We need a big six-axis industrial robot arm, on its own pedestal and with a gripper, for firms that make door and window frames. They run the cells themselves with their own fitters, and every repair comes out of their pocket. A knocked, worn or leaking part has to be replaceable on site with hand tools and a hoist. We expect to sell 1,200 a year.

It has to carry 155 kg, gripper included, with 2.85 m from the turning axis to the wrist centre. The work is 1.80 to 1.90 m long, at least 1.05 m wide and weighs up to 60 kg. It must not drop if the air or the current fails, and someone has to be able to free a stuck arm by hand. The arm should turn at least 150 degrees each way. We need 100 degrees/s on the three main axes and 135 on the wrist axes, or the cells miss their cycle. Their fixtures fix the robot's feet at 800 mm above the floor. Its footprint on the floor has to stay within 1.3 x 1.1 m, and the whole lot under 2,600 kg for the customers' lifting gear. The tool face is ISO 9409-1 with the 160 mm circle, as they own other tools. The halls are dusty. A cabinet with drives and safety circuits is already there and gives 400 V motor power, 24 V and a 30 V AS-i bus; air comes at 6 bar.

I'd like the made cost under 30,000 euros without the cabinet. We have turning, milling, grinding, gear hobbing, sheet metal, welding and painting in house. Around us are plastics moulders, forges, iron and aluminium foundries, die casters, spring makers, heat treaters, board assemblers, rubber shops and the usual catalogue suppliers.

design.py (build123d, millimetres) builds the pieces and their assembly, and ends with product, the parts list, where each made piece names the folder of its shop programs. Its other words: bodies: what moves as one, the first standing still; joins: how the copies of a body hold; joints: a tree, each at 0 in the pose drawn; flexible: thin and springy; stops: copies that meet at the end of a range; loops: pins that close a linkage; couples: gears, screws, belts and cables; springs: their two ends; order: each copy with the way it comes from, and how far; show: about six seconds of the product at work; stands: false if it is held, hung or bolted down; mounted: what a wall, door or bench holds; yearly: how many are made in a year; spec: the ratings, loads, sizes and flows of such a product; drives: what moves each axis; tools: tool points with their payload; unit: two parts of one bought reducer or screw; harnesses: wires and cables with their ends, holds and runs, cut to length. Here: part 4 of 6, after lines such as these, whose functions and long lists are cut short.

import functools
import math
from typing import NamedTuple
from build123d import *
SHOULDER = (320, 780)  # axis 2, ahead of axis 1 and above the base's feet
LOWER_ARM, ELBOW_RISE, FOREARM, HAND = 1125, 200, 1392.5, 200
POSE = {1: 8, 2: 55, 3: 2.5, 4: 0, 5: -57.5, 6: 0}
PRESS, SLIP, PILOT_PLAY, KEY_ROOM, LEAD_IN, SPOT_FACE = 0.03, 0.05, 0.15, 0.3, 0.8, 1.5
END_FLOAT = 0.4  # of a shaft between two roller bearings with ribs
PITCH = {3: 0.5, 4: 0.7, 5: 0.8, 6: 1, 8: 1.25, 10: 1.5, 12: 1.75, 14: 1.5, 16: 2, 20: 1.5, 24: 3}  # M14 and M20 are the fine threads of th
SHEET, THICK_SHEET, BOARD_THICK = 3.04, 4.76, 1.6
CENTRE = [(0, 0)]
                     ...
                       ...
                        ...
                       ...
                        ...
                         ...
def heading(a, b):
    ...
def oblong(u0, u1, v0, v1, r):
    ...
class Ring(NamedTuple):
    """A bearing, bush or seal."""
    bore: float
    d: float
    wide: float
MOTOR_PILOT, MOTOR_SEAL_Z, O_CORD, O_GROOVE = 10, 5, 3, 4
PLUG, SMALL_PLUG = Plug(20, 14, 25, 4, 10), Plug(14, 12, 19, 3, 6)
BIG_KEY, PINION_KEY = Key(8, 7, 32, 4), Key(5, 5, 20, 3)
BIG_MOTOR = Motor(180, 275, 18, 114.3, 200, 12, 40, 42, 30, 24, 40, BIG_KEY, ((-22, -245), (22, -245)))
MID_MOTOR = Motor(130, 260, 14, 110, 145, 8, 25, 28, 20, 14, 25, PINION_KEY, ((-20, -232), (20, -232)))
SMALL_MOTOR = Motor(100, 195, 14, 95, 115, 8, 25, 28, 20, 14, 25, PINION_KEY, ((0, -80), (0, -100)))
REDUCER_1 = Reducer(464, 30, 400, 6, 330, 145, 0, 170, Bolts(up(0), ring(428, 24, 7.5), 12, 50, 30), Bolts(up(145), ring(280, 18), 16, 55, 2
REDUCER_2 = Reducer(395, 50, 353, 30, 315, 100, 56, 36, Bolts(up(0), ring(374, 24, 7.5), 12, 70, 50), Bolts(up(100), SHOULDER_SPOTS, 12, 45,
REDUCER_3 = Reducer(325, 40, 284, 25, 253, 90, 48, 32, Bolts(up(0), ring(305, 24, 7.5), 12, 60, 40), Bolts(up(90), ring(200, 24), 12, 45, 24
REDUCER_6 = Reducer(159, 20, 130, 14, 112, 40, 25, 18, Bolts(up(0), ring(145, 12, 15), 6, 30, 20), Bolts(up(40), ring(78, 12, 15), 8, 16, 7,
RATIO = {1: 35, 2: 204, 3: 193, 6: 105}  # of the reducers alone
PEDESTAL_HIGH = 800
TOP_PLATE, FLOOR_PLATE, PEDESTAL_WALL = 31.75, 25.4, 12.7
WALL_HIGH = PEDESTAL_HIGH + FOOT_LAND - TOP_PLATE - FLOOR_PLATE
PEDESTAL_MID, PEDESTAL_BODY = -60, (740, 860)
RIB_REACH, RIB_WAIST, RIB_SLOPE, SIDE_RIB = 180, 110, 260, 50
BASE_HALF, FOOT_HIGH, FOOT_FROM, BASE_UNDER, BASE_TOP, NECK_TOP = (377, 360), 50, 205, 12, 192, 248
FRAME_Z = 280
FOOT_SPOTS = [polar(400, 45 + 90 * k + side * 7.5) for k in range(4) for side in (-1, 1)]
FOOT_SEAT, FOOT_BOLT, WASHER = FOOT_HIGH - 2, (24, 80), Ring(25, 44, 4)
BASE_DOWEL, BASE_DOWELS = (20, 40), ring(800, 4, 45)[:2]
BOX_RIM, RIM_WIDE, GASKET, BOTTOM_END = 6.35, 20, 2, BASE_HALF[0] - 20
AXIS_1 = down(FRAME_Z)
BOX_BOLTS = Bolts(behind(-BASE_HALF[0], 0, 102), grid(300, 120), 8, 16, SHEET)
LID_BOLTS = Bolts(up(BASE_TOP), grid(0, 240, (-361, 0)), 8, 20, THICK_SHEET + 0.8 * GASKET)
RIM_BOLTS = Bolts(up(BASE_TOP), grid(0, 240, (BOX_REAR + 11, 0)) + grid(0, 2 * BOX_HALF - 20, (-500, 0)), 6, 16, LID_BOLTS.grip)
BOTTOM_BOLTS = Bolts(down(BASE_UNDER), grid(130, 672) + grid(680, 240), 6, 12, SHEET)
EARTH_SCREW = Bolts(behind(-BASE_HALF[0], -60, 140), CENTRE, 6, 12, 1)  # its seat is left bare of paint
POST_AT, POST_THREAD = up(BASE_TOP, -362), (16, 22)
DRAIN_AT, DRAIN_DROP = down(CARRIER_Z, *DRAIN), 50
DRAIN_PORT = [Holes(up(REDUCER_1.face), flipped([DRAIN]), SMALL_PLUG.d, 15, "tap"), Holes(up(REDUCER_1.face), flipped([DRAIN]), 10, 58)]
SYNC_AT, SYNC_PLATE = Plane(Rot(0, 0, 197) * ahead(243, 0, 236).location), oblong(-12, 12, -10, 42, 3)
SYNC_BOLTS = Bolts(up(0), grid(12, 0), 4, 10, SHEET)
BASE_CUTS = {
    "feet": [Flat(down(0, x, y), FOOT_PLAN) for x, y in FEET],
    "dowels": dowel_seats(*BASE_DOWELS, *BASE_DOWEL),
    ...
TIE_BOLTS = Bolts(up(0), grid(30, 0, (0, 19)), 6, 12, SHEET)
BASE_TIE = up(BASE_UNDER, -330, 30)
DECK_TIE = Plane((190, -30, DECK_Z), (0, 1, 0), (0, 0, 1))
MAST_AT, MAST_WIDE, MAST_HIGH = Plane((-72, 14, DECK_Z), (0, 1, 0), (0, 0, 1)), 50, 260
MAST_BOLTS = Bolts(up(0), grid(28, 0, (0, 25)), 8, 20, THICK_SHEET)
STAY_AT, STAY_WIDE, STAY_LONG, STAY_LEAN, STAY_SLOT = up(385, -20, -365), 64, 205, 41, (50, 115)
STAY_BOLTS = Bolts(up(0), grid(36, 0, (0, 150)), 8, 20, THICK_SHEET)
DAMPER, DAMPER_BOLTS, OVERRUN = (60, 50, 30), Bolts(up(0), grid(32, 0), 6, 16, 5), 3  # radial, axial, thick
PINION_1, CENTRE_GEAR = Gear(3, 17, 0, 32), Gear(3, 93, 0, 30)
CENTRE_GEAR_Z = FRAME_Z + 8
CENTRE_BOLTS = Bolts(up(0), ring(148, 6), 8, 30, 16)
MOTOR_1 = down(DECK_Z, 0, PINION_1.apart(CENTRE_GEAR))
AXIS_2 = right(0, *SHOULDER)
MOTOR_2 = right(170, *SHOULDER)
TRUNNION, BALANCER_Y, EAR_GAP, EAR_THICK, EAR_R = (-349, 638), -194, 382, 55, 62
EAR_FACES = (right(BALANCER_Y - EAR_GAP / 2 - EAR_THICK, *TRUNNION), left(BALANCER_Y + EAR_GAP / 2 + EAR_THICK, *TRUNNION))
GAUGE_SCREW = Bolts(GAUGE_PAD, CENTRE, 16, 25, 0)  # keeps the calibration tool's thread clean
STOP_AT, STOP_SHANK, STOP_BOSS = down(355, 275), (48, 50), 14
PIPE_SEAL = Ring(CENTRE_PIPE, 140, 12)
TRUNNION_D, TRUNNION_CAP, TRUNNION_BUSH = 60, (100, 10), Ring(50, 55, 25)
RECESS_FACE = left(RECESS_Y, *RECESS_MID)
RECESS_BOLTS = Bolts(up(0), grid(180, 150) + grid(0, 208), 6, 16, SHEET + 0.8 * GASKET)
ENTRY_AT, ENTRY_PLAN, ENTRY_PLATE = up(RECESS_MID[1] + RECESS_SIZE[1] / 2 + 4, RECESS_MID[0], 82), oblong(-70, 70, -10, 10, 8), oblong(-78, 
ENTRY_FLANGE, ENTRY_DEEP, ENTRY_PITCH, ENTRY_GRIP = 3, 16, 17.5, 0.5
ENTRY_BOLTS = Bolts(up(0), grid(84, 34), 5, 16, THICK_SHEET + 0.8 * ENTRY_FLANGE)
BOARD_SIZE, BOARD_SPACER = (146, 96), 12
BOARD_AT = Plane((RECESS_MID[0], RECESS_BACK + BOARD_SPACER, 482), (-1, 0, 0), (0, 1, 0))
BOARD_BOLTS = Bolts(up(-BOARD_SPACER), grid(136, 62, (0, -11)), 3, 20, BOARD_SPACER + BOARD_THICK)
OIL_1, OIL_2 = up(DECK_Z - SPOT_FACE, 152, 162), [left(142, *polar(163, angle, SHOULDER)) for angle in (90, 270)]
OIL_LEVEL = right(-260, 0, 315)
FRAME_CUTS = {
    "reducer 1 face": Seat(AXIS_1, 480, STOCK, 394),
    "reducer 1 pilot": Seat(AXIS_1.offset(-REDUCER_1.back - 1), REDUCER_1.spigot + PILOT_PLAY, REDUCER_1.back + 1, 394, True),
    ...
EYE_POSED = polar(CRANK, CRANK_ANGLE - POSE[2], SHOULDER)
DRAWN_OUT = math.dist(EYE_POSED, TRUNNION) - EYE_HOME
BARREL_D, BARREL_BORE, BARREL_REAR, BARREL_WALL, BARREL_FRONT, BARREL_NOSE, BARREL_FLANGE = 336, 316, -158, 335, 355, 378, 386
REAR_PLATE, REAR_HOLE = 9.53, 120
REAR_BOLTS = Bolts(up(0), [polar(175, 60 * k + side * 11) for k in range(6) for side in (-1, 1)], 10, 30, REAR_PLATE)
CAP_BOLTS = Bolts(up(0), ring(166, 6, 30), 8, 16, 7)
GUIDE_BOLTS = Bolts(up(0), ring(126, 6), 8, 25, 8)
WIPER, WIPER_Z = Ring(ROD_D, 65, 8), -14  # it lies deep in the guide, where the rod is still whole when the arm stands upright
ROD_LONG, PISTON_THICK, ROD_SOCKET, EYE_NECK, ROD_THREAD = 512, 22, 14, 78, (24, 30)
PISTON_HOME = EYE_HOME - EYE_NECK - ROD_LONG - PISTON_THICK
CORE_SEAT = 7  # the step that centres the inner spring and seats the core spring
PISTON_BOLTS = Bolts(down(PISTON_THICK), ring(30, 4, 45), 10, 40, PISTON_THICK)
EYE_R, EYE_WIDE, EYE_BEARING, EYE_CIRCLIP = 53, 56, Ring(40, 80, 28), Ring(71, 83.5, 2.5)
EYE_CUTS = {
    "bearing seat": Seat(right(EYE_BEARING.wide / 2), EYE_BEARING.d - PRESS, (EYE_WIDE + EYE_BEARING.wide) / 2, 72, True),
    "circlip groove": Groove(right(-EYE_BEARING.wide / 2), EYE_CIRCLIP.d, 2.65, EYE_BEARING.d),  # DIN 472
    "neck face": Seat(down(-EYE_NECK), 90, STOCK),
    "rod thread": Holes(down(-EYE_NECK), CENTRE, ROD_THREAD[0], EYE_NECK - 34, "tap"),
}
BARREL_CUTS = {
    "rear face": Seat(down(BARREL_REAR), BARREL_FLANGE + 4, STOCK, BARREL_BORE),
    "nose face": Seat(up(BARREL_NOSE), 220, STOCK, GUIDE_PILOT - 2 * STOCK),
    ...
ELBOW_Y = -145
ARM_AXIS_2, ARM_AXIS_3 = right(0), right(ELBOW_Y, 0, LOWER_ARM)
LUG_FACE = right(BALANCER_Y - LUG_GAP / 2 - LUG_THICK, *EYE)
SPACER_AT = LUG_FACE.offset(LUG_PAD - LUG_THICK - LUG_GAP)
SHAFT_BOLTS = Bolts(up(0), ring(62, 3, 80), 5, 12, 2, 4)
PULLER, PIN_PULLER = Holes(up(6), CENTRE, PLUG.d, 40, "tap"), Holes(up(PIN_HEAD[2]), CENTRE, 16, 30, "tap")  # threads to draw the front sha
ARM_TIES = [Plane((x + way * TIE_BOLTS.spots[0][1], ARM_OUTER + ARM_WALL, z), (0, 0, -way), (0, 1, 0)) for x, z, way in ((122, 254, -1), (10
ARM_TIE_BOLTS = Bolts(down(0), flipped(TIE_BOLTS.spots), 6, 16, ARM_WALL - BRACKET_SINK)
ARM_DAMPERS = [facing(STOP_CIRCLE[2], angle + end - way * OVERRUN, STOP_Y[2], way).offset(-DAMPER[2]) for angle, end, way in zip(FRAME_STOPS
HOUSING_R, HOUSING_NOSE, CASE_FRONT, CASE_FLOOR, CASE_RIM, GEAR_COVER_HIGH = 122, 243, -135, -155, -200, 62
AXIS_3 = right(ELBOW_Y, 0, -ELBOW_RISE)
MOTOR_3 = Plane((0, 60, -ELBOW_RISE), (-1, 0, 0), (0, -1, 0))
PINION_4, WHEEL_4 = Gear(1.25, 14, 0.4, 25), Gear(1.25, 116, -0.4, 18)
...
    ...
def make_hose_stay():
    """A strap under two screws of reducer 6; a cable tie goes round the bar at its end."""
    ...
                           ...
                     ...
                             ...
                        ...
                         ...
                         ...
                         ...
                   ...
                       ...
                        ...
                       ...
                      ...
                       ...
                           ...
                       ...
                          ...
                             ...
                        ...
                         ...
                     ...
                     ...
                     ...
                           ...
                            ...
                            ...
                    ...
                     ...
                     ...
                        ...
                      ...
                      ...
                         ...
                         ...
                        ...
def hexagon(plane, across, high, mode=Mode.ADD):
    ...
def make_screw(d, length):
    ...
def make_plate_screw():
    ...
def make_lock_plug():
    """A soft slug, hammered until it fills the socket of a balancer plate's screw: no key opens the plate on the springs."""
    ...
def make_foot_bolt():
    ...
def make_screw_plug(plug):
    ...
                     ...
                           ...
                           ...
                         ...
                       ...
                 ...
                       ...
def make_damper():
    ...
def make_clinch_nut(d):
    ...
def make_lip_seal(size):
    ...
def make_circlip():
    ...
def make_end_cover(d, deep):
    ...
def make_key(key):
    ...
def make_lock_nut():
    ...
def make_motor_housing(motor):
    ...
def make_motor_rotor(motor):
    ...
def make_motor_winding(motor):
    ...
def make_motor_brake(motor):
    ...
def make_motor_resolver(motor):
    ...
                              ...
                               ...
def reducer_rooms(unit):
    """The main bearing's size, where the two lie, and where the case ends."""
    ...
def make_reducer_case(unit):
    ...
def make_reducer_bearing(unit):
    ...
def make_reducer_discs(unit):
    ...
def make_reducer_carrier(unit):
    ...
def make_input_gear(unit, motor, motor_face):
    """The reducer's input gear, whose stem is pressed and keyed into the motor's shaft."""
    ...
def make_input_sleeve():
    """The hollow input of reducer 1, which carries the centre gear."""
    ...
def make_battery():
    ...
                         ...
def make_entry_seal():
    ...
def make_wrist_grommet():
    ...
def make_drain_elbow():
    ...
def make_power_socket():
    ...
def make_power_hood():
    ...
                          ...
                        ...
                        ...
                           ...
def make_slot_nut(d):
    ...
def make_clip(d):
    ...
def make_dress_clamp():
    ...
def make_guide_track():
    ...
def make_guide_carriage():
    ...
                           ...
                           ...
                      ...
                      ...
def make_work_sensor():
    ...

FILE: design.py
def make_chain_end():
    long, wide, high = CHAIN_END
    with BuildPart() as part:
        block(up(0), oblong(-long / 2, long / 2, -wide / 2, wide / 2, 2), high)
        pierce(ahead(0, 0, high / 2), CENTRE, CHAIN_D)
        machine(CHAIN_BOLTS.clear)
    return part.part


def distributor(port):
    """A block with one inlet and four outlets, for air or for the bus."""
    long, wide, high = MANIFOLD_SIZE
    with BuildPart() as part:
        block(up(0), oblong(-long / 2, long / 2, -wide / 2, wide / 2, 3), high, 1)
        block(INLET.offset(-24), [(0, 0, 12)], 24, 1)
        for outlet in OUTLETS:
            block(outlet.offset(-14), [(0, 0, port / 2)], 14, 1)
        machine(MANIFOLD_BOLTS.clear)
    return part.part


def make_manifold(): return distributor(14)
def make_splitter(): return distributor(12)


def make_panel_nut():
    with BuildPart() as part:
        hexagon(up(0), 30, 6)
        Hole(PANEL_THREAD / 2)
    return part.part


# ---------------------------------------------------------------- the links, posed
BASE = Pos(0, 0, PEDESTAL_HIGH)
FRAME = BASE * Rot(0, 0, POSE[1])
LOWER = FRAME * Pos(SHOULDER[0], 0, SHOULDER[1]) * Rot(0, POSE[2], 0)
HOUSING = LOWER * Pos(0, 0, LOWER_ARM) * Rot(0, POSE[3], 0) * Pos(0, 0, ELBOW_RISE)
TUBE = HOUSING * Rot(POSE[4], 0, 0)
WRIST = TUBE * Pos(FOREARM, 0, 0)
TILT = WRIST * Rot(0, POSE[5], 0)
ROLL = TILT * Rot(POSE[6], 0, 0)
BALANCER = FRAME * Pos(TRUNNION[0], BALANCER_Y, TRUNNION[1]) * Rot(0, 90 - heading(TRUNNION, EYE_POSED), 0)
PLUNGER = BALANCER * Pos(0, 0, PISTON_HOME + DRAWN_OUT)

ROD_EYE = PLUNGER * Pos(0, 0, PISTON_THICK + ROD_LONG + EYE_NECK)


def at(link, *planes):
    for plane in planes:
        link = link * plane.location
    return link


def meshed(place, form, mate, mate_form):
    """A gear's place, turned so that its teeth lie in the gaps of its mate."""
    toward, back = (a.inverse() * b for a, b in ((mate, place), (place, mate)))
    sense = round(toward.z_axis.direction.Z)
    lag = sense * heading((0, 0), tuple(toward.position)) * mate_form.teeth / form.teeth
    return place * Rot(0, 0, heading((0, 0), tuple(back.position)) + 180 / form.teeth + lag)


MOTORS = {1: (BIG_MOTOR, at(FRAME, MOTOR_1)), 2: (BIG_MOTOR, at(FRAME, MOTOR_2)), 3: (BIG_MOTOR, at(HOUSING, MOTOR_3)),
          4: (MID_MOTOR, at(HOUSING, MOTOR_4)), 5: (SMALL_MOTOR, at(WRIST, MOTOR_5)), 6: (SMALL_MOTOR, at(TILT, MOTOR_6))}
CASES = {1: at(FRAME, AXIS_1), 2: at(FRAME, AXIS_2), 3: at(HOUSING, AXIS_3), 6: at(TILT, AXIS_6)}
CARRIERS = {1: at(BASE, AXIS_1), 2: at(LOWER, ARM_AXIS_2), 3: at(LOWER, ARM_AXIS_3), 6: at(ROLL, AXIS_6)}
REDUCERS = {1: REDUCER_1, 2: REDUCER_2, 3: REDUCER_3, 6: REDUCER_6}
GEAR_1 = at(FRAME, up(CENTRE_GEAR_Z))
SPINDLE = at(TUBE, ahead(0))
SHAFT_4 = meshed(at(HOUSING, IDLER_SEAT), IDLER_4, SPINDLE, TUBE_GEAR)
GEAR_5 = at(TILT, HUBS[0])
SHAFT_5B = meshed(at(WRIST, right(PINION_BEARING.wide - CHEEK_FLOOR, SHAFT_5B_X)), IDLER_5B, GEAR_5, TILT_GEAR)
SHAFT_5A = meshed(at(WRIST, right(SHAFT_BEARING.wide - CHEEK_FLOOR, SHAFT_5A_X)), IDLER_5A, SHAFT_5B, WHEEL_5B)
PINIONS = {axis: meshed(MOTORS[axis][1] * Pos(0, 0, MOTORS[axis][0].stub), form, mate, mate_form)
           for axis, form, mate, mate_form in ((1, PINION_1, GEAR_1, CENTRE_GEAR), (4, PINION_4, SHAFT_4, WHEEL_4), (5, PINION_5, SHAFT_5A, WHEEL_5A))}
STEMS = {axis: PINIONS.get(axis, place * Pos(0, 0, motor.stub)) for axis, (motor, place) in MOTORS.items()}
JOURNALS = [shaft * Pos(0, 0, z) for shaft, long in ((SHAFT_4, IDLER_LONG), (SHAFT_5A, SHAFT_5A_LONG)) for z in (0, long - SHAFT_BEARING.wide)]
JOURNALS_5B = [SHAFT_5B * Pos(0, 0, z) for z in (0, SHAFT_5B_LONG - PINION_BEARING.wide)]
TILT_BEARINGS = [at(WRIST, seat.plane) for seat in WRIST_CUTS["bearing seats"]]
DRUM = at(TILT, HUBS[1], DRUM_AT)
BOARD_COVER = at(FRAME, RECESS_FACE)
BRAKE_UNIT = at(BOARD_COVER, up(0.8 * GASKET), BRAKE_BOARD_AT)
TIES = [("base", at(BASE, BASE_TIE)), ("frame", at(FRAME, DECK_TIE)), ("arm housing", at(HOUSING, TOP_TIE)), ("arm housing", at(HOUSING, REAR_TIE)), ("forearm", at(WRIST, CHEEK_TIE))]
CONDUIT_AT = at(TUBE, up(0, TUBE_X + TUBE_LONG), HOSE_TIE)
DAMPERS = [("lower arm", at(LOWER, p)) for p in ARM_DAMPERS] + [("arm housing", at(HOUSING, p)) for p in HOUSING_DAMPERS]
DOWELS = [*[at(HOUSING, GEAR_COVER_AT) * Pos(*s) for s in GEAR_COVER_DOWELS], *[at(WRIST, WRIST_COVER_AT) * Pos(*s) for s in WRIST_COVER_DOWELS],
          *[at(TUBE, ahead(TUBE_X + TUBE_LONG + x, *FLANGE_DOWEL[0])) for x in (0, EXTENDER)]]
PLUGS = [*[at(HOUSING, GEAR_COVER_AT) * Pos(*s, GEAR_COVER_HIGH - SPOT_FACE) for s in GEAR_COVER_PLUGS], *[at(WRIST, WRIST_COVER_AT) * Pos(*s, WRIST_CROWN - SPOT_FACE) for s in WRIST_PLUGS],
         at(LOWER, LUG_FACE, PULLER.plane), *[at(FRAME, place) for place in (OIL_1, *OIL_2)], *[at(HOUSING, place) for place in OIL_3]]
SMALL_PLUGS = [*[at(TILT, place) for place in OIL_6], at(FRAME, OIL_LEVEL)]
SPACERS = [place * spot * Pos(0, 0, -bolts.grip) for place, bolts in ((at(FRAME, BOARD_AT), BOARD_BOLTS), (BRAKE_UNIT, BRAKE_BOARD_BOLTS)) for spot in bolts.places]
GRIPPER = at(ROLL, ahead(HAND))
CLAMPS = [at(GRIPPER, Plane((i * RAIL_LONG / 2, j * POST_LONG / 2, RAIL_Z + CELL / 2), (i, 0, 0), (0, j, 0))) for i, j in CLAMP_CORNERS]
FORWARD = [-i * j for i, j in CLAMP_CORNERS]  # along each jaw's y; two of the fingers lie the other way up
FINGER_TOPS = [at(clamp, up(CARRIAGE[2] + FINGER_THICK)) for clamp in CLAMPS]
FINGERS = [at(top, up(-FINGER_THICK) if fore > 0 else down(0)) for top, fore in zip(FINGER_TOPS, FORWARD)]
PADS = [at(finger, PAD_AT) for finger in FINGERS]
SENSORS = [top * Pos(SENSOR_AT[0], fore * SENSOR_AT[1]) for top, fore in zip(FINGER_TOPS, FORWARD)]
TRAYS = [at(clamp, Plane((TRAY_X, -fore * 3 * CELL / 2, TRAY_Z - SHEET), (-fore, 0, 0), (0, -fore, 0))) for clamp, fore in zip(CLAMPS, FORWARD)]
FIXED_ENDS = [clamp * Pos(CHAIN_X[0], fore * CHAIN_Y, TRAY_Z) for clamp, fore in zip(CLAMPS, FORWARD)]
MOVING_ENDS = [top * Pos(CHAIN_X[1], fore * CHAIN_Y) for top, fore in zip(FINGER_TOPS, FORWARD)]
CLIPS = {side: [at(GRIPPER, face(side * (POST_X + CELL), y, z)) for y, z in CLIP_SPOTS] for side, face in ((-1, behind), (1, ahead))}
LINKS = ["base", "frame", "lower arm", "arm housing", "forearm", "tilt", "flange"]
MOTOR_LINK = {1: "frame", 2: "frame", 3: "arm housing", 4: "arm housing", 5: "forearm", 6: "tilt"}
CARRIER_LINK = {1: "base", 2: "lower arm", 3: "lower arm", 6: "flange"}

# Every set of cap screws: its body, its place and its pattern
SCREWED = {
    **{f"case {k}": (MOTOR_LINK[k], CASES[k], unit.case_bolts) for k, unit in REDUCERS.items() if k != 6},
    **{f"carrier {k}": (CARRIER_LINK[k], CARRIERS[k], unit.output_bolts) for k, unit in REDUCERS.items()},
    **{f"motor {k}": (MOTOR_LINK[k], place, motor.bolts) for k, (motor, place) in MOTORS.items()},
    **{f"tie {k}": (link, place, TIE_BOLTS) for k, (link, place) in enumerate(TIES, 1)},
    **{f"arm tie {k}": ("lower arm", at(LOWER, place), ARM_TIE_BOLTS) for k, place in enumerate(ARM_TIES, 1)},
    **{f"damper {k}": (link, place, DAMPER_BOLTS) for k, (link, place) in enumerate(DAMPERS, 1)},
    "bottom plate": ("base", BASE, BOTTOM_BOLTS),
    "box": ("base", BASE, BOX_BOLTS),
    "earth": ("base", BASE, EARTH_SCREW),
    "lid": ("base", BASE, LID_BOLTS),
    "rim": ("base", BASE, RIM_BOLTS),
    "sync plate": ("base", at(BASE, SYNC_AT), SYNC_BOLTS),
    "power socket": ("base", at(BASE, POWER_AT), POWER_BOLTS),
    "centre gear": ("centre gear", GEAR_1, CENTRE_BOLTS),
    "gauge": ("frame", FRAME, GAUGE_SCREW),
    "mast": ("frame", at(FRAME, MAST_AT), MAST_BOLTS),
    "stay": ("frame", at(FRAME, STAY_AT), STAY_BOLTS),
    "measurement board": ("frame", at(FRAME, BOARD_AT), BOARD_BOLTS),
    "battery": ("frame", at(FRAME, BATTERY_AT), BATTERY_BOLTS),
    "entry": ("frame", at(FRAME, ENTRY_AT), ENTRY_BOLTS),
    "brake board": ("frame", BRAKE_UNIT, BRAKE_BOARD_BOLTS),
    "board cover": ("frame", BOARD_COVER, RECESS_BOLTS),
    "balancer plate": ("balancer", at(BALANCER, down(BARREL_REAR)), REAR_BOLTS),
    "balancer cap": ("balancer", at(BALANCER, down(BARREL_REAR - REAR_PLATE)), CAP_BOLTS),
    "guide": ("balancer", at(BALANCER, up(BARREL_NOSE)), GUIDE_BOLTS),
    "piston": ("rod", PLUNGER, PISTON_BOLTS),
    "front shaft": ("lower arm", at(LOWER, LUG_FACE), SHAFT_BOLTS),
    "gear cover": ("arm housing", at(HOUSING, GEAR_COVER_AT), GEAR_COVER_BOLTS),
    "tube": ("forearm", SPINDLE, TUBE_BOLTS),
    "hatch": ("forearm", at(TUBE, up(0, TUBE_X), HATCH_AT), HATCH_BOLTS),
    "extender": ("forearm", at(TUBE, up(0, TUBE_X + TUBE_LONG)), EXTENDER_BOLTS),
    "conduit bar": ("forearm", CONDUIT_AT, TIE_BOLTS),
    "wrist": ("forearm", at(WRIST, up(0, -WRIST_LONG)), WRIST_BOLTS),
    "wrist bracket": ("forearm", at(WRIST, TAIL_AT), TIE_BOLTS),
    "wrist cover": ("forearm", at(WRIST, WRIST_COVER_AT), WRIST_COVER_BOLTS),
    "cable cover": ("forearm", at(WRIST, CABLE_COVER_AT), CABLE_COVER_BOLTS),
    "tilt gear": ("tilt", GEAR_5, TILT_GEAR_BOLTS),
    "support": ("tilt", at(TILT, HUBS[1]), SUPPORT_BOLTS),
    "motor cap": ("tilt", at(TILT, behind(TILT_REAR)), MOTOR_CAP_BOLTS),
    "case 6": ("tilt", CASES[6], REDUCER_6.case_bolts._replace(spots=REDUCER_6.case_bolts.spots[1:-1])),
    "hose stay": ("tilt", CASES[6], HOSE_STAY_BOLTS),
    "tool": ("flange", GRIPPER, TOOL_BOLTS),
    "dress clamp": ("flange", at(GRIPPER, DRESS_AT), DRESS_BOLT),
    **{f"fixed end {k}": ("flange", place, CHAIN_BOLTS) for k, place in enumerate(FIXED_ENDS, 1)},
    **{f"{name} {k}": (f"jaw {k}", place, bolts) for name, places, bolts in (("finger", CLAMPS, FINGER_BOLTS), ("clevis", CLAMPS, CLEVIS_BOLT), ("pad", PADS, PAD_BOLT), ("sensor", SENSORS, SENSOR_BOLTS),
                                                                           ("moving end", MOVING_ENDS, CHAIN_BOLTS)) for k, place in enumerate(places, 1)},
}
IN_SLOTS = {"adapter": ("flange", GRIPPER, ADAPTER_BOLTS), "rails": ("flange", GRIPPER, RAIL_BOLTS),
            "manifold": ("flange", at(GRIPPER, MANIFOLD_AT), MANIFOLD_BOLTS), "splitter": ("flange", at(GRIPPER, SPLITTER_AT), MANIFOLD_BOLTS),
            **{f"{name} {k}": ("flange", place, bolts) for name, places, bolts in (("clamp", CLAMPS, CLAMP_BOLTS[0]), ("saddle", CLAMPS, CLAMP_BOLTS[1]), ("track", CLAMPS, TRACK_BOLTS), ("tray", TRAYS, TRAY_BOLTS))
               for k, place in enumerate(places, 1)}}
SCREWED |= IN_SLOTS
CLINCHED = {"tie 1": "Bottom plate-1", **{f"arm tie {k}": f"Arm bracket-{k}" for k in (1, 2, 3, 4)}, "power socket": "Connector box-1"}


def copies(piece, places):
    return [place * piece for place in places]


def floated(journals):
    """The places of the outer rings: the one in the cover stands off by the shaft's end float."""
    return [place * Pos(0, 0, END_FLOAT * (k % 2)) for k, place in enumerate(journals)]


def screws(d, length):
    return copies(make_screw(d, length), [place * spot for _, place, bolts in SCREWED.values() if (bolts.d, bolts.length) == (d, length) for spot in bolts.places])


def clinch_nuts(d):
    """The nuts on the far side of the sheets that screws go into."""
    sets = [SCREWED[key] for key in CLINCHED]
    return copies(make_clinch_nut(d), [at(place, bolts.plane, down(-SHEET, *spot)) for _, place, bolts in sets if bolts.d == d for spot in bolts.spots])


def slot_nuts(d):
    return copies(make_slot_nut(d), [at(place, bolts.plane) * Pos(*spot) for _, place, bolts in IN_SLOTS.values() if bolts.d == d for spot in bolts.spots])


def in_motors(make, size):
    return copies(make(size), [place for motor, place in MOTORS.values() if motor is size])


def on_stems(piece, plane, *sizes):
    return copies(piece, [at(STEMS[axis], plane) for axis, (motor, _) in MOTORS.items() if motor in sizes])


def rotors(size):
    return on_stems(make_motor_rotor(size), up(-size.stub), size)


def main_bearings(axis):
    return copies(make_reducer_bearing(REDUCERS[axis]), [CASES[axis] * Pos(0, 0, z) for z in reducer_rooms(REDUCERS[axis])[1]])


if __name__ == "__main__":
    walls = [Pos(PEDESTAL_MID, 0, FLOOR_PLATE) * Rot(0, 0, turn) for turn in (0, 180)]
    assembly = Compound(children=[
        Location() * make_pedestal_foot(),  # Pedestal foot-1
        *copies(make_pedestal_side(), [at(w, right(PEDESTAL_WALL - PEDESTAL_BODY[1] / 2)) for w in walls]),  # Pedestal side
        *copies(make_pedestal_end(), [at(w, ahead(PEDESTAL_BODY[0] / 2 - PEDESTAL_WALL)) for w in walls]),  # Pedestal end
        *copies(make_pedestal_rib(), [at(w, ahead(PEDESTAL_BODY[0] / 2 - PEDESTAL_WALL, s * (PEDESTAL_BODY[1] + SIDE_RIB) / 2)) for w in walls for s in (-1, 1)]),  # Pedestal rib
        BASE * make_pedestal_top(),  # Pedestal top-1
        *copies(make_lifting_block(), [at(w, right(-PEDESTAL_BODY[1] / 2, x, WALL_HIGH - 36)) for w in walls for x in (-133, 133)]),  # Lifting block
        BASE * make_base(),  # Base-1
        *copies(make_dowel(*BASE_DOWEL), [BASE * Pos(*spot, -BASE_DOWEL[1] / 2) for spot in BASE_DOWELS]),  # Base dowel
        at(BASE, SYNC_AT) * make_sync_plate(),  # Sync plate-1
        at(BASE, DRAIN_AT) * make_drain_elbow(),  # Drain elbow-1
        *copies(make_ring(WASHER), [BASE * Pos(*spot, FOOT_SEAT) for spot in FOOT_SPOTS]),  # Foot washer
        *copies(make_foot_bolt(), [BASE * Pos(*spot, FOOT_SEAT + WASHER.wide) for spot in FOOT_SPOTS]),  # Foot bolt
        at(BASE, up(BASE_UNDER - SHEET)) * make_bottom_plate(),  # Bottom plate-1
        BASE * make_connector_box(),  # Connector box-1
        at(BASE, up(BASE_UNDER - SHEET)) * make_connector_floor(),  # Connector floor-1
        at(BASE, up(BASE_TOP - BOX_RIM)) * make_connector_rim(),  # Connector rim-1
        at(BASE, up(BASE_TOP - 0.1 * GASKET)) * make_lid_gasket(),  # Lid gasket-1
        at(BASE, up(BASE_TOP + 0.8 * GASKET)) * make_connector_lid(),  # Connector lid-1
        at(BASE, POWER_AT) * make_power_socket(),  # Power socket-1
        at(BASE, POWER_AT) * make_power_hood(),  # Power hood-1
        *copies(make_signal_socket(), [at(BASE, SIGNAL_AT), at(BASE, BUS_AT)]),  # Signal socket
        *copies(make_signal_plug(), [at(BASE, SIGNAL_AT), at(BASE, BUS_AT)]),  # Signal plug
        at(BASE, AIR_AT) * make_air_fitting(),  # Air fitting-1
        at(BASE, OIL_AT) * make_drain_coupling(),  # Drain coupling-1
        *copies(make_panel_nut(), [at(BASE, hole.offset(-SHEET - 6)) for hole in PANEL_HOLES]),  # Panel nut
        at(BASE, POST_AT) * make_calibration_post(),  # Calibration post-1
        at(BASE, up(PIPE_TOP)) * make_cable_guide(),  # Cable guide-1
        CASES[1] * make_reducer_case(REDUCER_1),  # Reducer 1 case-1
        CASES[1] * make_reducer_o_ring(REDUCER_1),  # Reducer 1 O-ring-1
        *main_bearings(1),  # Reducer 1 bearing
        CARRIERS[1] * make_reducer_carrier(REDUCER_1),  # Reducer 1 carrier-1
        CARRIERS[1] * make_reducer_discs(REDUCER_1),  # Reducer 1 discs-1
        CASES[2] * make_reducer_case(REDUCER_2),  # Reducer 2 case-1
        CASES[2] * make_reducer_o_ring(REDUCER_2),  # Reducer 2 O-ring-1
        *main_bearings(2),  # Reducer 2 bearing
        CARRIERS[2] * make_reducer_carrier(REDUCER_2),  # Reducer 2 carrier-1
        CARRIERS[2] * make_reducer_discs(REDUCER_2),  # Reducer 2 discs-1
        CASES[3] * make_reducer_case(REDUCER_3),  # Reducer 3 case-1
        CASES[3] * make_reducer_o_ring(REDUCER_3),  # Reducer 3 O-ring-1
        *main_bearings(3),  # Reducer 3 bearing
        CARRIERS[3] * make_reducer_carrier(REDUCER_3),  # Reducer 3 carrier-1
        CARRIERS[3] * make_reducer_discs(REDUCER_3),  # Reducer 3 discs-1
        CASES[6] * make_reducer_case(REDUCER_6),  # Reducer 6 case-1
        CASES[6] * make_reducer_o_ring(REDUCER_6),  # Reducer 6 O-ring-1
        *main_bearings(6),  # Reducer 6 bearing
        CARRIERS[6] * make_reducer_carrier(REDUCER_6),  # Reducer 6 carrier-1
        CARRIERS[6] * make_reducer_discs(REDUCER_6),  # Reducer 6 discs-1
        CASES[1] * make_input_sleeve(),  # Reducer 1 input-1
        STEMS[2] * make_input_gear(REDUCER_2, BIG_MOTOR, MOTOR_2.origin.Y),  # Reducer 2 input-1
        STEMS[3] * make_input_gear(REDUCER_3, BIG_MOTOR, MOTOR_3.origin.Y - ELBOW_Y),  # Reducer 3 input-1
        STEMS[6] * make_input_gear(REDUCER_6, SMALL_MOTOR, AXIS_6.origin.X - MOTOR_6.origin.X),  # Reducer 6 input-1
        *in_motors(make_motor_housing, BIG_MOTOR),  # Big motor stator
        *in_motors(make_motor_winding, BIG_MOTOR),  # Big motor winding
        *rotors(BIG_MOTOR),  # Big motor rotor
        *in_motors(make_motor_brake, BIG_MOTOR),  # Big motor brake
        *in_motors(make_motor_resolver, BIG_MOTOR),  # Big motor resolver
        *in_motors(make_motor_o_ring, BIG_MOTOR),  # Big motor O-ring
        *in_motors(make_motor_housing, MID_MOTOR),  # Mid motor stator
        *in_motors(make_motor_winding, MID_MOTOR),  # Mid motor winding
        *rotors(MID_MOTOR),  # Mid motor rotor
        *in_motors(make_motor_brake, MID_MOTOR),  # Mid motor brake
        *in_motors(make_motor_resolver, MID_MOTOR),  # Mid motor resolver
        *in_motors(make_motor_o_ring, MID_MOTOR),  # Mid motor O-ring
        *in_motors(make_motor_housing, SMALL_MOTOR),  # Small motor stator
        *in_motors(make_motor_winding, SMALL_MOTOR),  # Small motor winding
        *rotors(SMALL_MOTOR),  # Small motor rotor
        *in_motors(make_motor_brake, SMALL_MOTOR),  # Small motor brake
        *in_motors(make_motor_resolver, SMALL_MOTOR),  # Small motor resolver
        *in_motors(make_motor_o_ring, SMALL_MOTOR),  # Small motor O-ring
        *on_stems(make_key(BIG_KEY), BIG_MOTOR.keyseat.plane, BIG_MOTOR),  # Big key
        *on_stems(make_key(PINION_KEY), MID_MOTOR.keyseat.plane, MID_MOTOR, SMALL_MOTOR),  # Pinion key
        FRAME * make_frame(),  # Frame-1
        GEAR_1 * make_centre_gear(),  # Centre gear-1
        PINIONS[1] * make_pinion_1(),  # Pinion 1-1
        at(FRAME, FRAME_CUTS["pipe seal seat"].plane) * make_lip_seal(PIPE_SEAL),  # Pipe seal-1
        at(FRAME, STOP_AT) * make_stop_pin(),  # Stop pin-1
        at(FRAME, MAST_AT) * make_harness_mast(),  # Harness mast-1
        at(FRAME, STAY_AT) * make_shoulder_stay(),  # Shoulder stay-1
        *copies(make_tie_bracket(), [place for _, place in TIES]),  # Tie bracket
        at(FRAME, BOARD_AT) * make_measurement_board(),  # Measurement board-1
        at(FRAME, BATTERY_AT) * make_battery(),  # Battery-1
        BRAKE_UNIT * make_brake_board(),  # Brake board-1
        *copies(make_brake_button(), [BRAKE_UNIT * Pos(*spot, BOARD_THICK) for spot in BUTTONS]),  # Brake button
        *copies(make_ring(Ring(3.2, 6, BOARD_SPACER)), SPACERS),  # Board spacer
        at(FRAME, ENTRY_AT) * make_entry_seal(),  # Entry grommet-1
        at(FRAME, ENTRY_AT, up(0.8 * ENTRY_FLANGE)) * make_entry_plate(),  # Entry plate-1

        at(BOARD_COVER, up(-0.1 * GASKET)) * make_cover_gasket(),  # Cover gasket-1
        at(BOARD_COVER, up(0.8 * GASKET)) * make_board_cover(),  # Board cover-1
        at(BRAKE_UNIT, up(BRAKE_BOARD_BOLTS.grip + SHEET)) * make_button_guard(),  # Button guard-1
        BALANCER * make_balancer_housing(),  # Balancer housing-1
        *copies(make_ring(TRUNNION_BUSH), [at(BALANCER, seat.plane) for seat in BARREL_CUTS["bush seats"]]),  # Trunnion bush
        *copies(make_trunnion_pin(), [at(FRAME, face) for face in EAR_FACES]),  # Trunnion pin
        *copies(make_end_cover(*TRUNNION_CAP), [at(FRAME, face) for face in EAR_FACES]),  # End cover
        at(BALANCER, down(BARREL_REAR)) * make_balancer_plate(),  # Balancer plate-1
        at(BALANCER, down(BARREL_REAR - REAR_PLATE)) * make_balancer_cap(),  # Balancer cap-1
        *copies(make_lock_plug(), [at(BALANCER, down(BARREL_REAR)) * spot for spot in REAR_BOLTS.places[::2]]),  # Lock plug
        at(BALANCER, up(BARREL_NOSE)) * make_guide_sleeve(),  # Guide sleeve-1
        at(BALANCER, down(BARREL_NOSE + WIPER_Z + WIPER.wide)) * make_lip_seal(WIPER),  # Rod seal-1
        PLUNGER * make_piston(),  # Piston-1
        at(PLUNGER, up(PISTON_THICK)) * make_piston_rod(),  # Piston rod-1
        at(PLUNGER, up(PISTON_THICK)) * make_outer_spring(),  # Outer spring-1
        at(PLUNGER, up(PISTON_THICK)) * make_inner_spring(),  # Inner spring-1
        at(PLUNGER, up(PISTON_THICK + CORE_SEAT)) * make_core_spring(),  # Core spring-1
        ROD_EYE * make_rod_eye(),  # Rod eye-1
        at(ROD_EYE, EYE_CUTS["bearing seat"].plane) * make_outer_ring(EYE_BEARING),  # Eye bearing outer-1
        at(ROD_EYE, EYE_CUTS["bearing seat"].plane) * make_inner_ring(EYE_BEARING),  # Eye bearing inner-1
        at(ROD_EYE, EYE_CUTS["circlip groove"].plane) * make_circlip(),  # Eye circlip-1
        at(LOWER, SPACER_AT) * make_eye_spacer(),  # Eye spacer-1
        LOWER * make_lower_arm(),  # Lower arm-1
        at(LOWER, LUG_FACE) * make_front_shaft(),  # Front shaft-1
        *copies(make_arm_bracket(), [at(LOWER, place) for place in ARM_TIES]),  # Arm bracket
        *copies(make_damper(), [place for _, place in DAMPERS]),  # Damper
        HOUSING * make_arm_housing(),  # Arm housing-1
        at(HOUSING, GEAR_COVER_AT) * make_gear_cover(),  # Gear cover-1
        at(HOUSING, behind(FRONT_SEAL_X + FRONT_SEAL.wide)) * make_lip_seal(FRONT_SEAL),  # Front seal-1
        at(HOUSING, GEAR_COVER_AT, GEAR_COVER_CUTS["seal seat"].plane) * make_lip_seal(REAR_SEAL),  # Rear seal-1
        at(HOUSING, ahead(FRONT_BEARING_X)) * make_outer_ring(FRONT_BEARING),  # Front bearing outer-1
        at(TUBE, ahead(FRONT_BEARING_X)) * make_inner_ring(FRONT_BEARING),  # Front bearing inner-1
        at(HOUSING, behind(REAR_BEARING_X)) * make_outer_ring(REAR_BEARING),  # Rear bearing outer-1
        at(TUBE, behind(REAR_BEARING_X)) * make_inner_ring(REAR_BEARING),  # Rear bearing inner-1
        PINIONS[4] * make_pinion_4(),  # Pinion 4-1
        SHAFT_4 * make_pinion_shaft_4(),  # Pinion shaft 4-1
        at(SHAFT_4, up(WHEEL_4_Z)) * make_wheel_4(),  # Wheel 4-1
        SPINDLE * make_tube_shaft(),  # Tube shaft-1
        *copies(make_tube_bush(), [at(SPINDLE, end) for end in BUSH_AT]),  # Tube bush
        at(SPINDLE, up(TUBE_X - CABLE_TUBE_LONG)) * make_cable_tube(),  # Cable tube-1
        at(SPINDLE, up(GEAR_SHOULDER_X)) * make_preload_ring(),  # Preload ring-1
        at(SPINDLE, up(TUBE_GEAR_X)) * make_tube_gear(),  # Tube gear-1
        at(SPINDLE, TUBE_KEY_SEAT.plane) * make_key(TUBE_KEY),  # Tube key-1
        at(SPINDLE, down(TUBE_GEAR_X)) * make_lock_nut(),  # Lock nut-1
        at(TUBE, up(0, TUBE_X)) * make_arm_tube(),  # Arm tube-1
        at(TUBE, up(0, TUBE_X), HATCH_AT) * make_tube_hatch(),  # Tube hatch-1
        at(TUBE, up(0, TUBE_X + TUBE_LONG)) * make_extender(),  # Extender-1
        CONDUIT_AT * make_conduit_bar(),  # Conduit bar-1
        WRIST * make_wrist_housing(),  # Wrist housing-1
        at(WRIST, WRIST_COVER_AT) * make_wrist_cover(),  # Wrist cover-1
        at(WRIST, CABLE_COVER_AT) * make_cable_cover(),  # Cable cover-1
        at(WRIST, TAIL_AT) * make_wrist_bracket(),  # Wrist bracket-1
        at(WRIST, GROMMET_AT) * make_wrist_grommet(),  # Wrist grommet-1
        PINIONS[5] * make_pinion_5(),  # Pinion 5-1
        SHAFT_5A * make_pinion_shaft_5a(),  # Pinion shaft 5A-1
        at(SHAFT_5A, up(WHEEL_5A_Z)) * make_wheel_5a(),  # Wheel 5A-1
        SHAFT_5B * make_pinion_shaft_5b(),  # Pinion shaft 5B-1
        at(SHAFT_5B, up(WHEEL_5B_Z)) * make_wheel_5b(),  # Wheel 5B-1
        *copies(make_key(SMALL_KEY), [at(SHAFT_4, KEY_SEAT_4.plane), at(SHAFT_5A, KEY_SEAT_5A.plane), at(SHAFT_5B, KEY_SEAT_5B.plane)]),  # Wheel key
        *copies(make_outer_ring(SHAFT_BEARING), floated(JOURNALS)),  # Shaft bearing outer
        *copies(make_inner_ring(SHAFT_BEARING), JOURNALS),  # Shaft bearing inner
        *copies(make_outer_ring(PINION_BEARING), floated(JOURNALS_5B)),  # Pinion bearing outer
        *copies(make_inner_ring(PINION_BEARING), JOURNALS_5B),  # Pinion bearing inner
        *copies(make_outer_ring(TILT_BEARING._replace(wide=TILT_CUP)), TILT_BEARINGS),  # Tilt bearing outer
        *copies(make_inner_ring(TILT_BEARING), TILT_BEARINGS),  # Tilt bearing inner
        *copies(make_lip_seal(TILT_SEAL), [at(WRIST, right(-FORK_HALF)), at(WRIST, left(FORK_HALF))]),  # Tilt seal
        TILT * make_tilt_housing(),  # Tilt housing-1
        GEAR_5 * make_tilt_gear(),  # Tilt gear-1
        *copies(make_spring_pin(), [GEAR_5 * Pos(*spot, 1 - HUB_PIN_DEEP) for spot in HUB_PIN_HOLES.spots]),  # Hub pin
        at(GEAR_5, up(TILT_GEAR_LONG)) * make_end_cover(*HUB_CAP),  # Hub cap-1
        at(TILT, HUBS[1]) * make_support_trunnion(),  # Support trunnion-1
        at(TILT, HUBS[1], up(HUB_LONG)) * make_shim(),  # Tilt shim-1
        DRUM * make_trunnion_liner(),  # Trunnion liner-1
        DRUM * make_coil_plate(),  # Coil plate-1
        *copies(make_plate_screw(), [DRUM * spot for spot in PLATE_BOLTS.places]),  # Plate screw
        at(TILT, behind(TILT_REAR)) * make_motor_cap(),  # Motor cap-1
        at(CARRIERS[6], up(REDUCER_6.face)) * make_tool_flange(),  # Tool flange-1
        *copies(make_dowel(*DOWEL), [place * Pos(0, 0, -DOWEL[1] / 2) for place in DOWELS]),  # Dowel
        *copies(make_screw_plug(PLUG), PLUGS),  # Screw plug
        *copies(make_screw_plug(SMALL_PLUG), SMALL_PLUGS),  # Small screw plug
        at(CASES[6], up(REDUCER_6.flange)) * make_hose_stay(),  # Hose stay-1
        GRIPPER * make_gripper_adapter(),  # Gripper adapter-1
        at(GRIPPER, up(-ADAPTER_SEAT.high)) * make_centring_ring(),  # Centring ring-1
        at(GRIPPER, up(-TOOL_DOWEL[1] / 2, *TOOL_CIRCLE[0])) * make_dowel(*TOOL_DOWEL),  # Tool dowel-1
        *copies(make_gripper_post(), [at(GRIPPER, left(0, side * POST_X, RAIL_Z - CELL)) for side in (-1, 1)]),  # Gripper post
        *copies(make_gripper_upright(), [at(GRIPPER, left(0, side * UPRIGHT_X, RAIL_Z - CELL / 2)) for side in (-1, 1)]),  # Gripper upright
        *copies(make_gripper_rail(), [at(GRIPPER * Rot(0, 0, turn), ahead(0, RAIL_Y, RAIL_Z + CELL / 2)) for turn in (180, 0)]),  # Gripper rail
        *slot_nuts(6),  # Slot nut M6
        *slot_nuts(8),  # Slot nut M8
        *copies(make_clip(SMALL_HOSE), CLIPS[-1]),  # Hose clip
        *copies(make_clip(BUS_CABLE), CLIPS[1]),  # Cable clip
        *copies(make_guide_track(), CLAMPS),  # Guide track
        *copies(make_guide_carriage(), CLAMPS),  # Guide carriage
        *copies(make_clamp_cylinder(), CLAMPS[:2]),  # Clamp cylinder
        *copies(make_datum_cylinder(), CLAMPS[2:]),  # Datum cylinder
        *copies(make_clamp_rod(), CLAMPS[:2]),  # Clamp rod
        *copies(make_datum_rod(), CLAMPS[2:]),  # Datum rod
        *copies(make_gripper_finger(), FINGERS),  # Gripper finger
        *copies(make_finger_pad(), PADS),  # Finger pad
        *copies(make_work_sensor(), SENSORS),  # Work sensor
        *copies(make_chain_tray(), TRAYS),  # Chain tray
        *copies(make_chain_end(), FIXED_ENDS + MOVING_ENDS),  # Chain end
        at(GRIPPER, MANIFOLD_AT) * make_manifold(),  # Air manifold-1
        at(GRIPPER, SPLITTER_AT) * make_splitter(),  # Bus splitter-1
        at(GRIPPER, DRESS_AT) * make_dress_clamp(),  # Dress clamp-1
        *clinch_nuts(4),  # Clinch nut M4
        *clinch_nuts(6),  # Clinch nut M6
        *screws(3, 20),  # Screw M3x20
        *screws(4, 10),  # Screw M4x10
        *screws(4, 12),  # Screw M4x12
        *screws(4, 20),  # Screw M4x20
        *screws(5, 12),  # Screw M5x12
        *screws(5, 16),  # Screw M5x16
        *screws(6, 12),  # Screw M6x12
        *screws(6, 16),  # Screw M6x16
        *screws(6, 25),  # Screw M6x25
        *screws(6, 30),  # Screw M6x30
        *screws(6, 35),  # Screw M6x35
        *screws(6, 45),  # Screw M6x45
        *screws(8, 16),  # Screw M8x16
        *screws(8, 20),  # Screw M8x20
        *screws(8, 25),  # Screw M8x25
        *screws(8, 30),  # Screw M8x30
        *screws(8, 35),  # Screw M8x35
        *screws(8, 40),  # Screw M8x40
        *screws(10, 30),  # Screw M10x30
        *screws(10, 40),  # Screw M10x40
        *screws(10, 50),  # Screw M10x50
        *screws(10, 60),  # Screw M10x60
        *screws(12, 40),  # Screw M12x40
        *screws(12, 45),  # Screw M12x45
        *screws(12, 50),  # Screw M12x50
        *screws(12, 60),  # Screw M12x60
        *screws(12, 70),  # Screw M12x70
        *screws(16, 25),  # Screw M16x25
        *screws(16, 45),  # Screw M16x45
        *screws(16, 55),  # Screw M16x55
    ])


# ---------------------------------------------------------------- the product: names, joints and order of assembly
WHITE, GREY = "#dddbd3 paint", "#8b8e8c paint"
IRON, ALLOY, BAR_ALLOY, ACETAL = "ductile iron", "aluminium A356", "aluminium 6061-T6", "acetal (POM)"
STEEL, STRONG_STEEL, GEAR_STEEL, TOUGH_STEEL = "mild steel S235", "structural steel S355", "case-hardening steel 16MnCr5", "alloy steel 42CrMo4"
CYLINDER_NAME = "double-acting air cylinder ISO 15552 {} x {}, 6 bar, with rod lock, {}position sensor, 24 V valve and AS-i module"
CLAMP_NAME, DATUM_NAME = (CYLINDER_NAME.format(size[0], JAW_RANGE[1] - JAW_RANGE[0], more) for size, more in ((CLAMP_SIZE, ""), (DATUM_SIZE, "clamped stop collar, ")))
GUIDE_NAME = f"linear ball guide size 25, {TRACK[0]} long, with flanged carriage"
POWER_NAME = "heavy-duty modular connector 24B, 500 V, 12 poles 40 A and 12 poles 16 A, all to 4 mm2, with a leading PE contact that earths hood and housing"
MOTOR_NAME = {1: ("Big", 1), 2: ("Big", 2), 3: ("Big", 3), 4: ("Mid", 1), 5: ("Small", 1), 6: ("Small", 2)}
MADE = [
    (STEEL, GREY, "Pedestal foot, Pedestal side, Pedestal end, Pedestal rib, Pedestal top, Lifting block"),
    (IRON, WHITE, "Base, Frame, Lower arm, Balancer housing, Rod eye, Arm housing, Arm tube, Extender, Wrist housing, Tilt housing"),
    (IRON, "cast iron", "Piston, Guide sleeve, Tube shaft"),
    (ALLOY, WHITE, "Gear cover, Wrist cover, Cable cover, Motor cap"),
    (BAR_ALLOY, WHITE, "Balancer cap"),
    (STEEL, WHITE, "Bottom plate, Connector box, Connector floor, Connector rim, Connector lid, Sync plate, Board cover, Entry plate, Button guard, Balancer plate, Tie bracket, Conduit bar"),
    (STEEL, "zinc steel", "Arm bracket, Chain tray, Coil plate"),
    (STRONG_STEEL, WHITE, "Shoulder stay, Harness mast"),
    (STRONG_STEEL, "zinc steel", "Wrist bracket, Hose stay"),
    (BAR_ALLOY, "aluminium", "Gripper adapter, Gripper post, Gripper rail, Gripper upright, Gripper finger"),
    (TOUGH_STEEL, WHITE, "Stop pin, Calibration post, Front shaft"),
    (TOUGH_STEEL, "chrome", "Piston rod"),
    (TOUGH_STEEL, "steel", "Preload ring"),
    (TOUGH_STEEL, "blackened steel", "Trunnion pin, Eye spacer, Support trunnion, Tool flange, Centring ring"),
    (GEAR_STEEL, "steel", "Centre gear, Pinion 1, Pinion 4, Pinion shaft 4, Wheel 4, Tube gear, Pinion 5, Pinion shaft 5A, Wheel 5A, Pinion shaft 5B, Wheel 5B, Tilt gear"),
    ("spring steel", "blackened steel", "Outer spring, Inner spring, Core spring"),
    (ACETAL, "black plastic", "Cable guide, Tube hatch, Tube bush, Cable tube, Trunnion liner"),
    ("rubber NBR", "black rubber", "Cover gasket, Lid gasket"),
    ("FR4", "green plastic", "Measurement board, Brake board"),
]


def point(place, *local):
    return [round(v, 3) for v in (place * Pos(*local)).position]


def way(place, *local):
    return [round(v, 6) for v in ((place * Pos(*(local or (0, 0, 1)))).position - place.position).normalized()]


def named(piece, *numbers):
    return [f"{piece}-{k}" for k in numbers]


def one_each(pieces):
    return [f"{piece}-1" for piece in pieces.split(", ")]


def of_motor(axis, *parts):
    return [f"{MOTOR_NAME[axis][0]} motor {part}-{MOTOR_NAME[axis][1]}" for part in parts]


def of_reducer(axis, *parts):
    return [f"Reducer {axis} {part}-{k}" for part in parts for k in range(1, 2 + (part == "bearing"))]


def fastener_names(keys, pattern):
    names, count = {}, {}
    for key in keys:
        bolts = SCREWED[key][2]
        piece = pattern.format(bolts.d, bolts.length)
        first = count.get(piece, 0) + 1
        count[piece] = first + len(bolts.spots) - 1
        names[key] = named(piece, *range(first, count[piece] + 1))
    return names


def bought(name, finish, material, grams, *threads):
    return {"bought": name, "finish": finish, "material": material, "grams": grams, **({"threads": list(threads)} if threads else {})}


def thread(d, pitch, start, end, male=False):
    return {"male": male, "d": d, "pitch": pitch, "from": [0, 0, start], "to": [0, 0, end]}


def threads_of(holes):
    place = holes.plane.location
    return [{"male": False, "d": holes.d, "pitch": PITCH[holes.d], "from": point(place, *spot, 0), "to": point(place, *spot, -holes.depth)} for spot in holes.spots]


def o_ring_piece(spigot):
    return bought(f"O-ring {round(spigot - 5)} x {O_CORD} NBR", "black rubber", "rubber NBR", round(spigot / 36))


def motor_pieces(size, motor, rating, grams):
    name = f"AC servo motor {motor.frame} frame 400 V {rating} with 24 V brake and resolver"
    parts = (("stator", WHITE, "aluminium", 0.28), ("winding", "copper", "copper", 0.38), ("rotor", "steel", "steel", 0.23), ("brake", "blackened steel", "steel", 0.1), ("resolver", "brass", "steel", 0.01))
    return {**{f"{size} motor {part}": bought(name, finish, material, round(grams * share)) for part, finish, material, share in parts},
            f"{size} motor O-ring": o_ring_piece(motor.pilot)}


def reducer_pieces(axis, rating, grams):
    name = f"cycloidal reducer {rating}, ratio {RATIO[axis]}, with main bearings and output seal"
    share = {1: 0.06, 2: 0.01, 3: 0.019, 6: 0.008}[axis]
    parts = (("case", WHITE if axis in (1, 3) else "blackened steel", 0.23, []), ("bearing", "steel", 0.015, []), ("discs", "steel", 0.28, []),
             ("carrier", "steel", 0.46 - share, threads_of(REDUCERS[axis].output_bolts.tapped) + threads_of(DRAIN_PORT[0]) * (axis == 1)),
             ("input", "steel", share, threads_of(CENTRE_BOLTS.on(down(FRAME_Z - CENTRE_GEAR_Z)).tapped) if axis == 1 else []))
    return {**{f"Reducer {axis} {part}": bought(name, finish, "steel", round(grams * part_share), *threads) for part, finish, part_share, threads in parts},
            f"Reducer {axis} O-ring": o_ring_piece(REDUCERS[axis].spigot)}


def bearing_pieces(piece, name, size, grams):
    return {f"{piece} {part}": bought(f"{name}, {size.bore} x {size.d} x {size.wide}", "steel", "steel", round(grams * share)) for part, share in (("outer", 0.65), ("inner", 0.35))}


def seal_piece(size, grams):
    return bought(f"radial shaft seal DIN 3760 {size.bore} x {size.d} x {size.wide} FKM", "black rubber", "rubber FKM", grams)


def plug_piece(plug, grams):
    return bought(f"screw plug DIN 908 M{plug.d}x{PITCH[plug.d]} with sealing ring", WHITE, "steel", grams, thread(plug.d, PITCH[plug.d], 0, -plug.long, True))


def hinge(name, on, moves, place, *axis, **more):
    return {"name": name, "type": "hinge", "on": on, "moves": moves, "at": point(place), "axis": way(place, *axis), **more}


def put(names, place=None, *local, travel=300):
    names = one_each(names) if isinstance(names, str) and names[0] != "@" else [names] if isinstance(names, str) else names
    return {"put": names, **({"from": way(place, *local), "travel": travel} if place else {})}


def screwed(key, at_a_time=30):
    (_, place, bolts), names = SCREWED[key], SCREW_NAMES[key]
    return [put(names[k:k + at_a_time], at(place, bolts.plane), travel=bolts.length + 30) for k in range(0, len(names), at_a_time)]


def led(name, place, *moves):
    """A piece that comes in by several straight moves, listed from its place outward."""
    return {"put": [name], "path": [[round(b - a, 2) for a, b in zip(point(place), point(place, *move))] for move in moves]}


def through_mouth(k):
    x, _, z = ARM_TIES[k - 1].origin
    lift, mouth = (2, LOWER_ARM) if z > LOWER_ARM / 2 else (80, 0)
    return led(f"@arm bracket {k}", LOWER, (0, lift, 0), (40 - x, 0, 0), (-40, 0, mouth - z), (0, -250, 0))


def fastened(names, key, travel=300):
    """Puts a piece on from the side of its screws, then the screws."""
    return [put(names, at(SCREWED[key][1], SCREWED[key][2].plane), travel=travel), *screwed(key)]


def slid_in(key, travel):
    _, place, bolts = SCREWED[key]
    return put(NUT_NAMES[key], at(place, bolts.plane), travel, 0, 0, travel=abs(travel))


def group(name, *steps):
    return {"group": name, "steps": list(steps)}


def clinched(key):
    _, place, bolts = SCREWED[key]
    return [put([CLINCHED[key]]), put(NUT_NAMES[key], at(place, bolts.plane), *BELOW, travel=20)]


def motor_groups(axis):
    place, (_, pinion, key) = STEMS[axis], BODIES[f"rotor {axis}"]
    return [group(f"pinion {axis}", put([pinion]), put([key], place, *FORE, travel=60)),
            group(f"motor {axis}", put(of_motor(axis, "stator", "winding", "rotor", "brake", "resolver")), put(of_motor(axis, "O-ring"), place, travel=60), put(f"@pinion {axis}", place, travel=60))]


def jaw_steps(k):
    return [slid_in(f"track {k}", 360), slid_in(f"tray {k}", -150), *fastened([f"Chain tray-{k}"], f"tray {k}"), *fastened([f"Chain end-{k}"], f"fixed end {k}"),
            *fastened([f"Guide track-{k}"], f"track {k}"), put([f"Guide carriage-{k}"], CLAMPS[k - 1], *FORE), put(CYLINDERS[k], CLAMPS[k - 1]),
            put([f"Gripper finger-{k}"], CLAMPS[k - 1], *FORE), *[step for key in ("finger", "clevis", "clamp", "saddle") for step in screwed(f"{key} {k}")], *fastened([f"Finger pad-{k}"], f"pad {k}", 60),
            *fastened([f"Work sensor-{k}"], f"sensor {k}"), *fastened([f"Chain end-{k + 4}"], f"moving end {k}")]


def reducer_group(axis, *more):
    unit = of_reducer(axis, *REDUCER_PARTS, *["input"] * (axis == 1))
    return group(f"gearbox {axis}", put(unit), put(of_reducer(axis, "O-ring"), CASES[axis], *BELOW, travel=80), *more)


def bearing(piece, number=1):
    return [f"{piece} bearing outer-{number}", f"{piece} bearing inner-{number}"]


def geared(follows, drive, pinion, wheel, pinion_form, wheel_form):
    return {"follows": follows, "drive": drive, "ratio": -wheel_form.teeth / pinion_form.teeth, "between": [pinion + "-1", wheel + "-1"]}


MADE_THREADS = {
    "Base": threads_of(BASE_CUTS["post thread"]), "Calibration post": [thread(POST_THREAD[0], PITCH[POST_THREAD[0]], -4, -POST_THREAD[1], True)],
    "Rod eye": threads_of(EYE_CUTS["rod thread"]), "Piston rod": [thread(ROD_THREAD[0], PITCH[ROD_THREAD[0]], ROD_LONG + 6, ROD_LONG + ROD_THREAD[1], True)],
}
SCREW_NAMES, NUT_NAMES = fastener_names(SCREWED, "Screw M{}x{}"), fastener_names(CLINCHED, "Clinch nut M{}") | fastener_names(IN_SLOTS, "Slot nut M{}")
REDUCER_PARTS, JAWS = ("case", "bearing", "carrier", "discs"), (1, 2, 3, 4)
CYLINDERS = dict(zip(JAWS, [[f"{kind} cylinder-{n}", f"{kind} rod-{n}"] for kind in ("Clamp", "Datum") for n in (1, 2)]))
JAW_RANGES = {k: (JAW_RANGE[0] if k in JAWS[:2] else DATUM_STOP, JAW_RANGE[1]) for k in JAWS}
BODIES = {
    "base": ["Pedestal foot-1", "Base-1"],
    "frame": one_each("Frame, Pipe seal, Stop pin, Harness mast, Shoulder stay, Measurement board, Battery, Brake board, Entry grommet, Entry plate, Cover gasket, Board cover, Button guard")
    + named("Brake button", *range(1, 7)) + named("Board spacer", *range(1, 9)) + named("Trunnion pin", 1, 2) + named("End cover", 1, 2) + named("Screw plug", 6, 7, 8) + ["Small screw plug-3"],
    "lower arm": one_each("Lower arm, Front shaft, Eye bearing inner, Eye spacer") + named("Arm bracket", 1, 2, 3, 4) + ["Screw plug-5"],
    "arm housing": one_each("Arm housing, Gear cover, Front seal, Rear seal, Front bearing outer, Rear bearing outer") + named("Shaft bearing outer", 1, 2) + named("Dowel", 1, 2) + named("Screw plug", 1, 2, 9, 10),
    "forearm": one_each("Tube shaft, Cable tube, Preload ring, Tube gear, Tube key, Lock nut, Front bearing inner, Rear bearing inner, Arm tube, Tube hatch, Extender, Conduit bar")
    + one_each("Wrist housing, Wrist cover, Cable cover, Wrist bracket, Wrist grommet") + [f"{piece}-{k}" for piece in ("Tube bush", "Pinion bearing outer", "Tilt bearing outer", "Tilt seal") for k in (1, 2)]
    + named("Shaft bearing outer", 3, 4) + named("Dowel", 3, 4, 5, 6) + named("Screw plug", 3, 4),
    "tilt": one_each("Tilt housing, Tilt gear, Hub cap, Support trunnion, Tilt shim, Trunnion liner, Coil plate, Motor cap, Hose stay") + named("Tilt bearing inner", 1, 2) + named("Hub pin", 1, 2, 3)
    + named("Plate screw", 1, 2, 3) + named("Small screw plug", 1, 2),
    "flange": one_each("Tool flange, Tool dowel, Centring ring, Gripper adapter, Air manifold, Bus splitter, Dress clamp") + [f"Gripper {part}-{k}" for part in ("post", "upright", "rail") for k in (1, 2)]
    + [f"{piece}-{k}" for piece in ("Guide track", "Chain tray", "Chain end", "Hose clip", "Cable clip") for k in JAWS] + [CYLINDERS[k][0] for k in JAWS],
    **{f"jaw {k}": [f"Guide carriage-{k}", CYLINDERS[k][1], f"Gripper finger-{k}", f"Finger pad-{k}", f"Work sensor-{k}", f"Chain end-{k + 4}"] for k in JAWS},
    "balancer": one_each("Balancer housing, Balancer plate, Balancer cap, Guide sleeve, Rod seal, Outer spring, Inner spring, Core spring") + named("Trunnion bush", 1, 2) + named("Lock plug", *range(1, 7)),
    "rod": one_each("Piston, Piston rod, Rod eye, Eye bearing outer, Eye circlip"),
    "centre gear": one_each("Centre gear, Reducer 1 input"),
    **{f"shaft {name}": [f"Pinion shaft {name}-1", f"Wheel {name}-1", f"Wheel key-{k}", *named(f"{size} bearing inner", first, first + 1)]
       for k, (name, size, first) in enumerate((("4", "Shaft", 1), ("5A", "Shaft", 3), ("5B", "Pinion", 1)), 1)},
    **{f"rotor {k}": [*of_motor(k, "rotor"), f"Pinion {k}-1" if k in PINIONS else f"Reducer {k} input-1", f"Big key-{k}" if k <= 3 else f"Pinion key-{k - 3}"] for k in MOTORS},
}
for link, names in [*[(SCREWED[key][0], names) for key, names in [*SCREW_NAMES.items(), *NUT_NAMES.items()]],
                    *[(MOTOR_LINK[k], of_motor(k, "stator", "winding", "brake", "resolver", "O-ring")) for k in MOTORS],
                    *[(MOTOR_LINK[k], of_reducer(k, "case", "bearing", "O-ring")) for k in REDUCERS], *[(CARRIER_LINK[k], of_reducer(k, "carrier", "discs")) for k in REDUCERS],
                    *[(link, named(piece, k)) for piece, places in (("Tie bracket", TIES), ("Damper", DAMPERS)) for k, (link, _) in enumerate(places, 1)]]:
    BODIES[link] += names

AXES = {1: (at(BASE, up(FRAME_Z - 60)), 0, 0, 1), 2: (at(LOWER, up(0, 0, -30)), 0, 1, 0), 3: (at(LOWER, up(LOWER_ARM, 0, ELBOW_Y - 30)), 0, 1, 0), 4: (HOUSING, 1, 0, 0), 5: (WRIST, 0, 1, 0), 6: (CASES[6], 0, 0, 1)}
PRESSED = [
    ("Tool dowel-1", "Tool flange-1"), ("Cable guide-1", "Reducer 1 carrier-1"), ("Pipe seal-1", "Frame-1"), ("Entry grommet-1", "Frame-1"), ("Front seal-1", "Arm housing-1"), ("Rear seal-1", "Gear cover-1"),
    ("Rod seal-1", "Guide sleeve-1"), ("Eye bearing outer-1", "Rod eye-1"), ("Eye bearing inner-1", "Front shaft-1"), ("Tilt bearing inner-1", "Tilt gear-1"), ("Tilt bearing inner-2", "Support trunnion-1"),
    *[(f"{piece}-{k}", seat) for k in (1, 2) for piece, seat in (("Trunnion pin", "Frame-1"), ("End cover", "Frame-1"), ("Trunnion bush", "Balancer housing-1"), ("Tilt bearing outer", "Wrist housing-1"), ("Tilt seal", "Wrist housing-1"))],
    *[(f"{end} bearing {part}-1", seat) for end in ("Front", "Rear") for part, seat in (("outer", "Arm housing-1"), ("inner", "Tube shaft-1"))],
    *zip(named("Shaft bearing outer", 1, 2, 3, 4) + named("Pinion bearing outer", 1, 2), one_each("Arm housing, Gear cover, Wrist housing, Wrist cover, Wrist housing, Wrist cover")),
    *zip(one_each("Stop pin, Tube gear, Wrist grommet, Hub cap"), one_each("Frame, Tube shaft, Wrist housing, Tilt gear")),
    *zip(named("Lock plug", *range(1, 7)), SCREW_NAMES["balancer plate"][::2]),
    *[(name, seat) for names, seat in ((named("Base dowel", 1, 2), "Pedestal top-1"), (named("Hub pin", 1, 2, 3), "Tilt gear-1")) for name in names],
    *[(bush, seat) for bush in named("Tube bush", 1, 2) for seat in one_each("Tube shaft, Cable tube")],
    *zip(named("Dowel", *range(1, 7)), one_each("Arm housing, Arm housing, Wrist housing, Wrist housing, Extender, Extender")),
    *[(name, BODIES[shaft][0]) for shaft in ("shaft 4", "shaft 5A", "shaft 5B") for name in BODIES[shaft][1:] if "key" not in name],
    *[(nut, sheet) for key, sheet in CLINCHED.items() for nut in NUT_NAMES[key]],
    *[BODIES[f"rotor {k}"][1::-1] for k in MOTORS],  # the stems go in frozen, which spares the motors' bearings
]
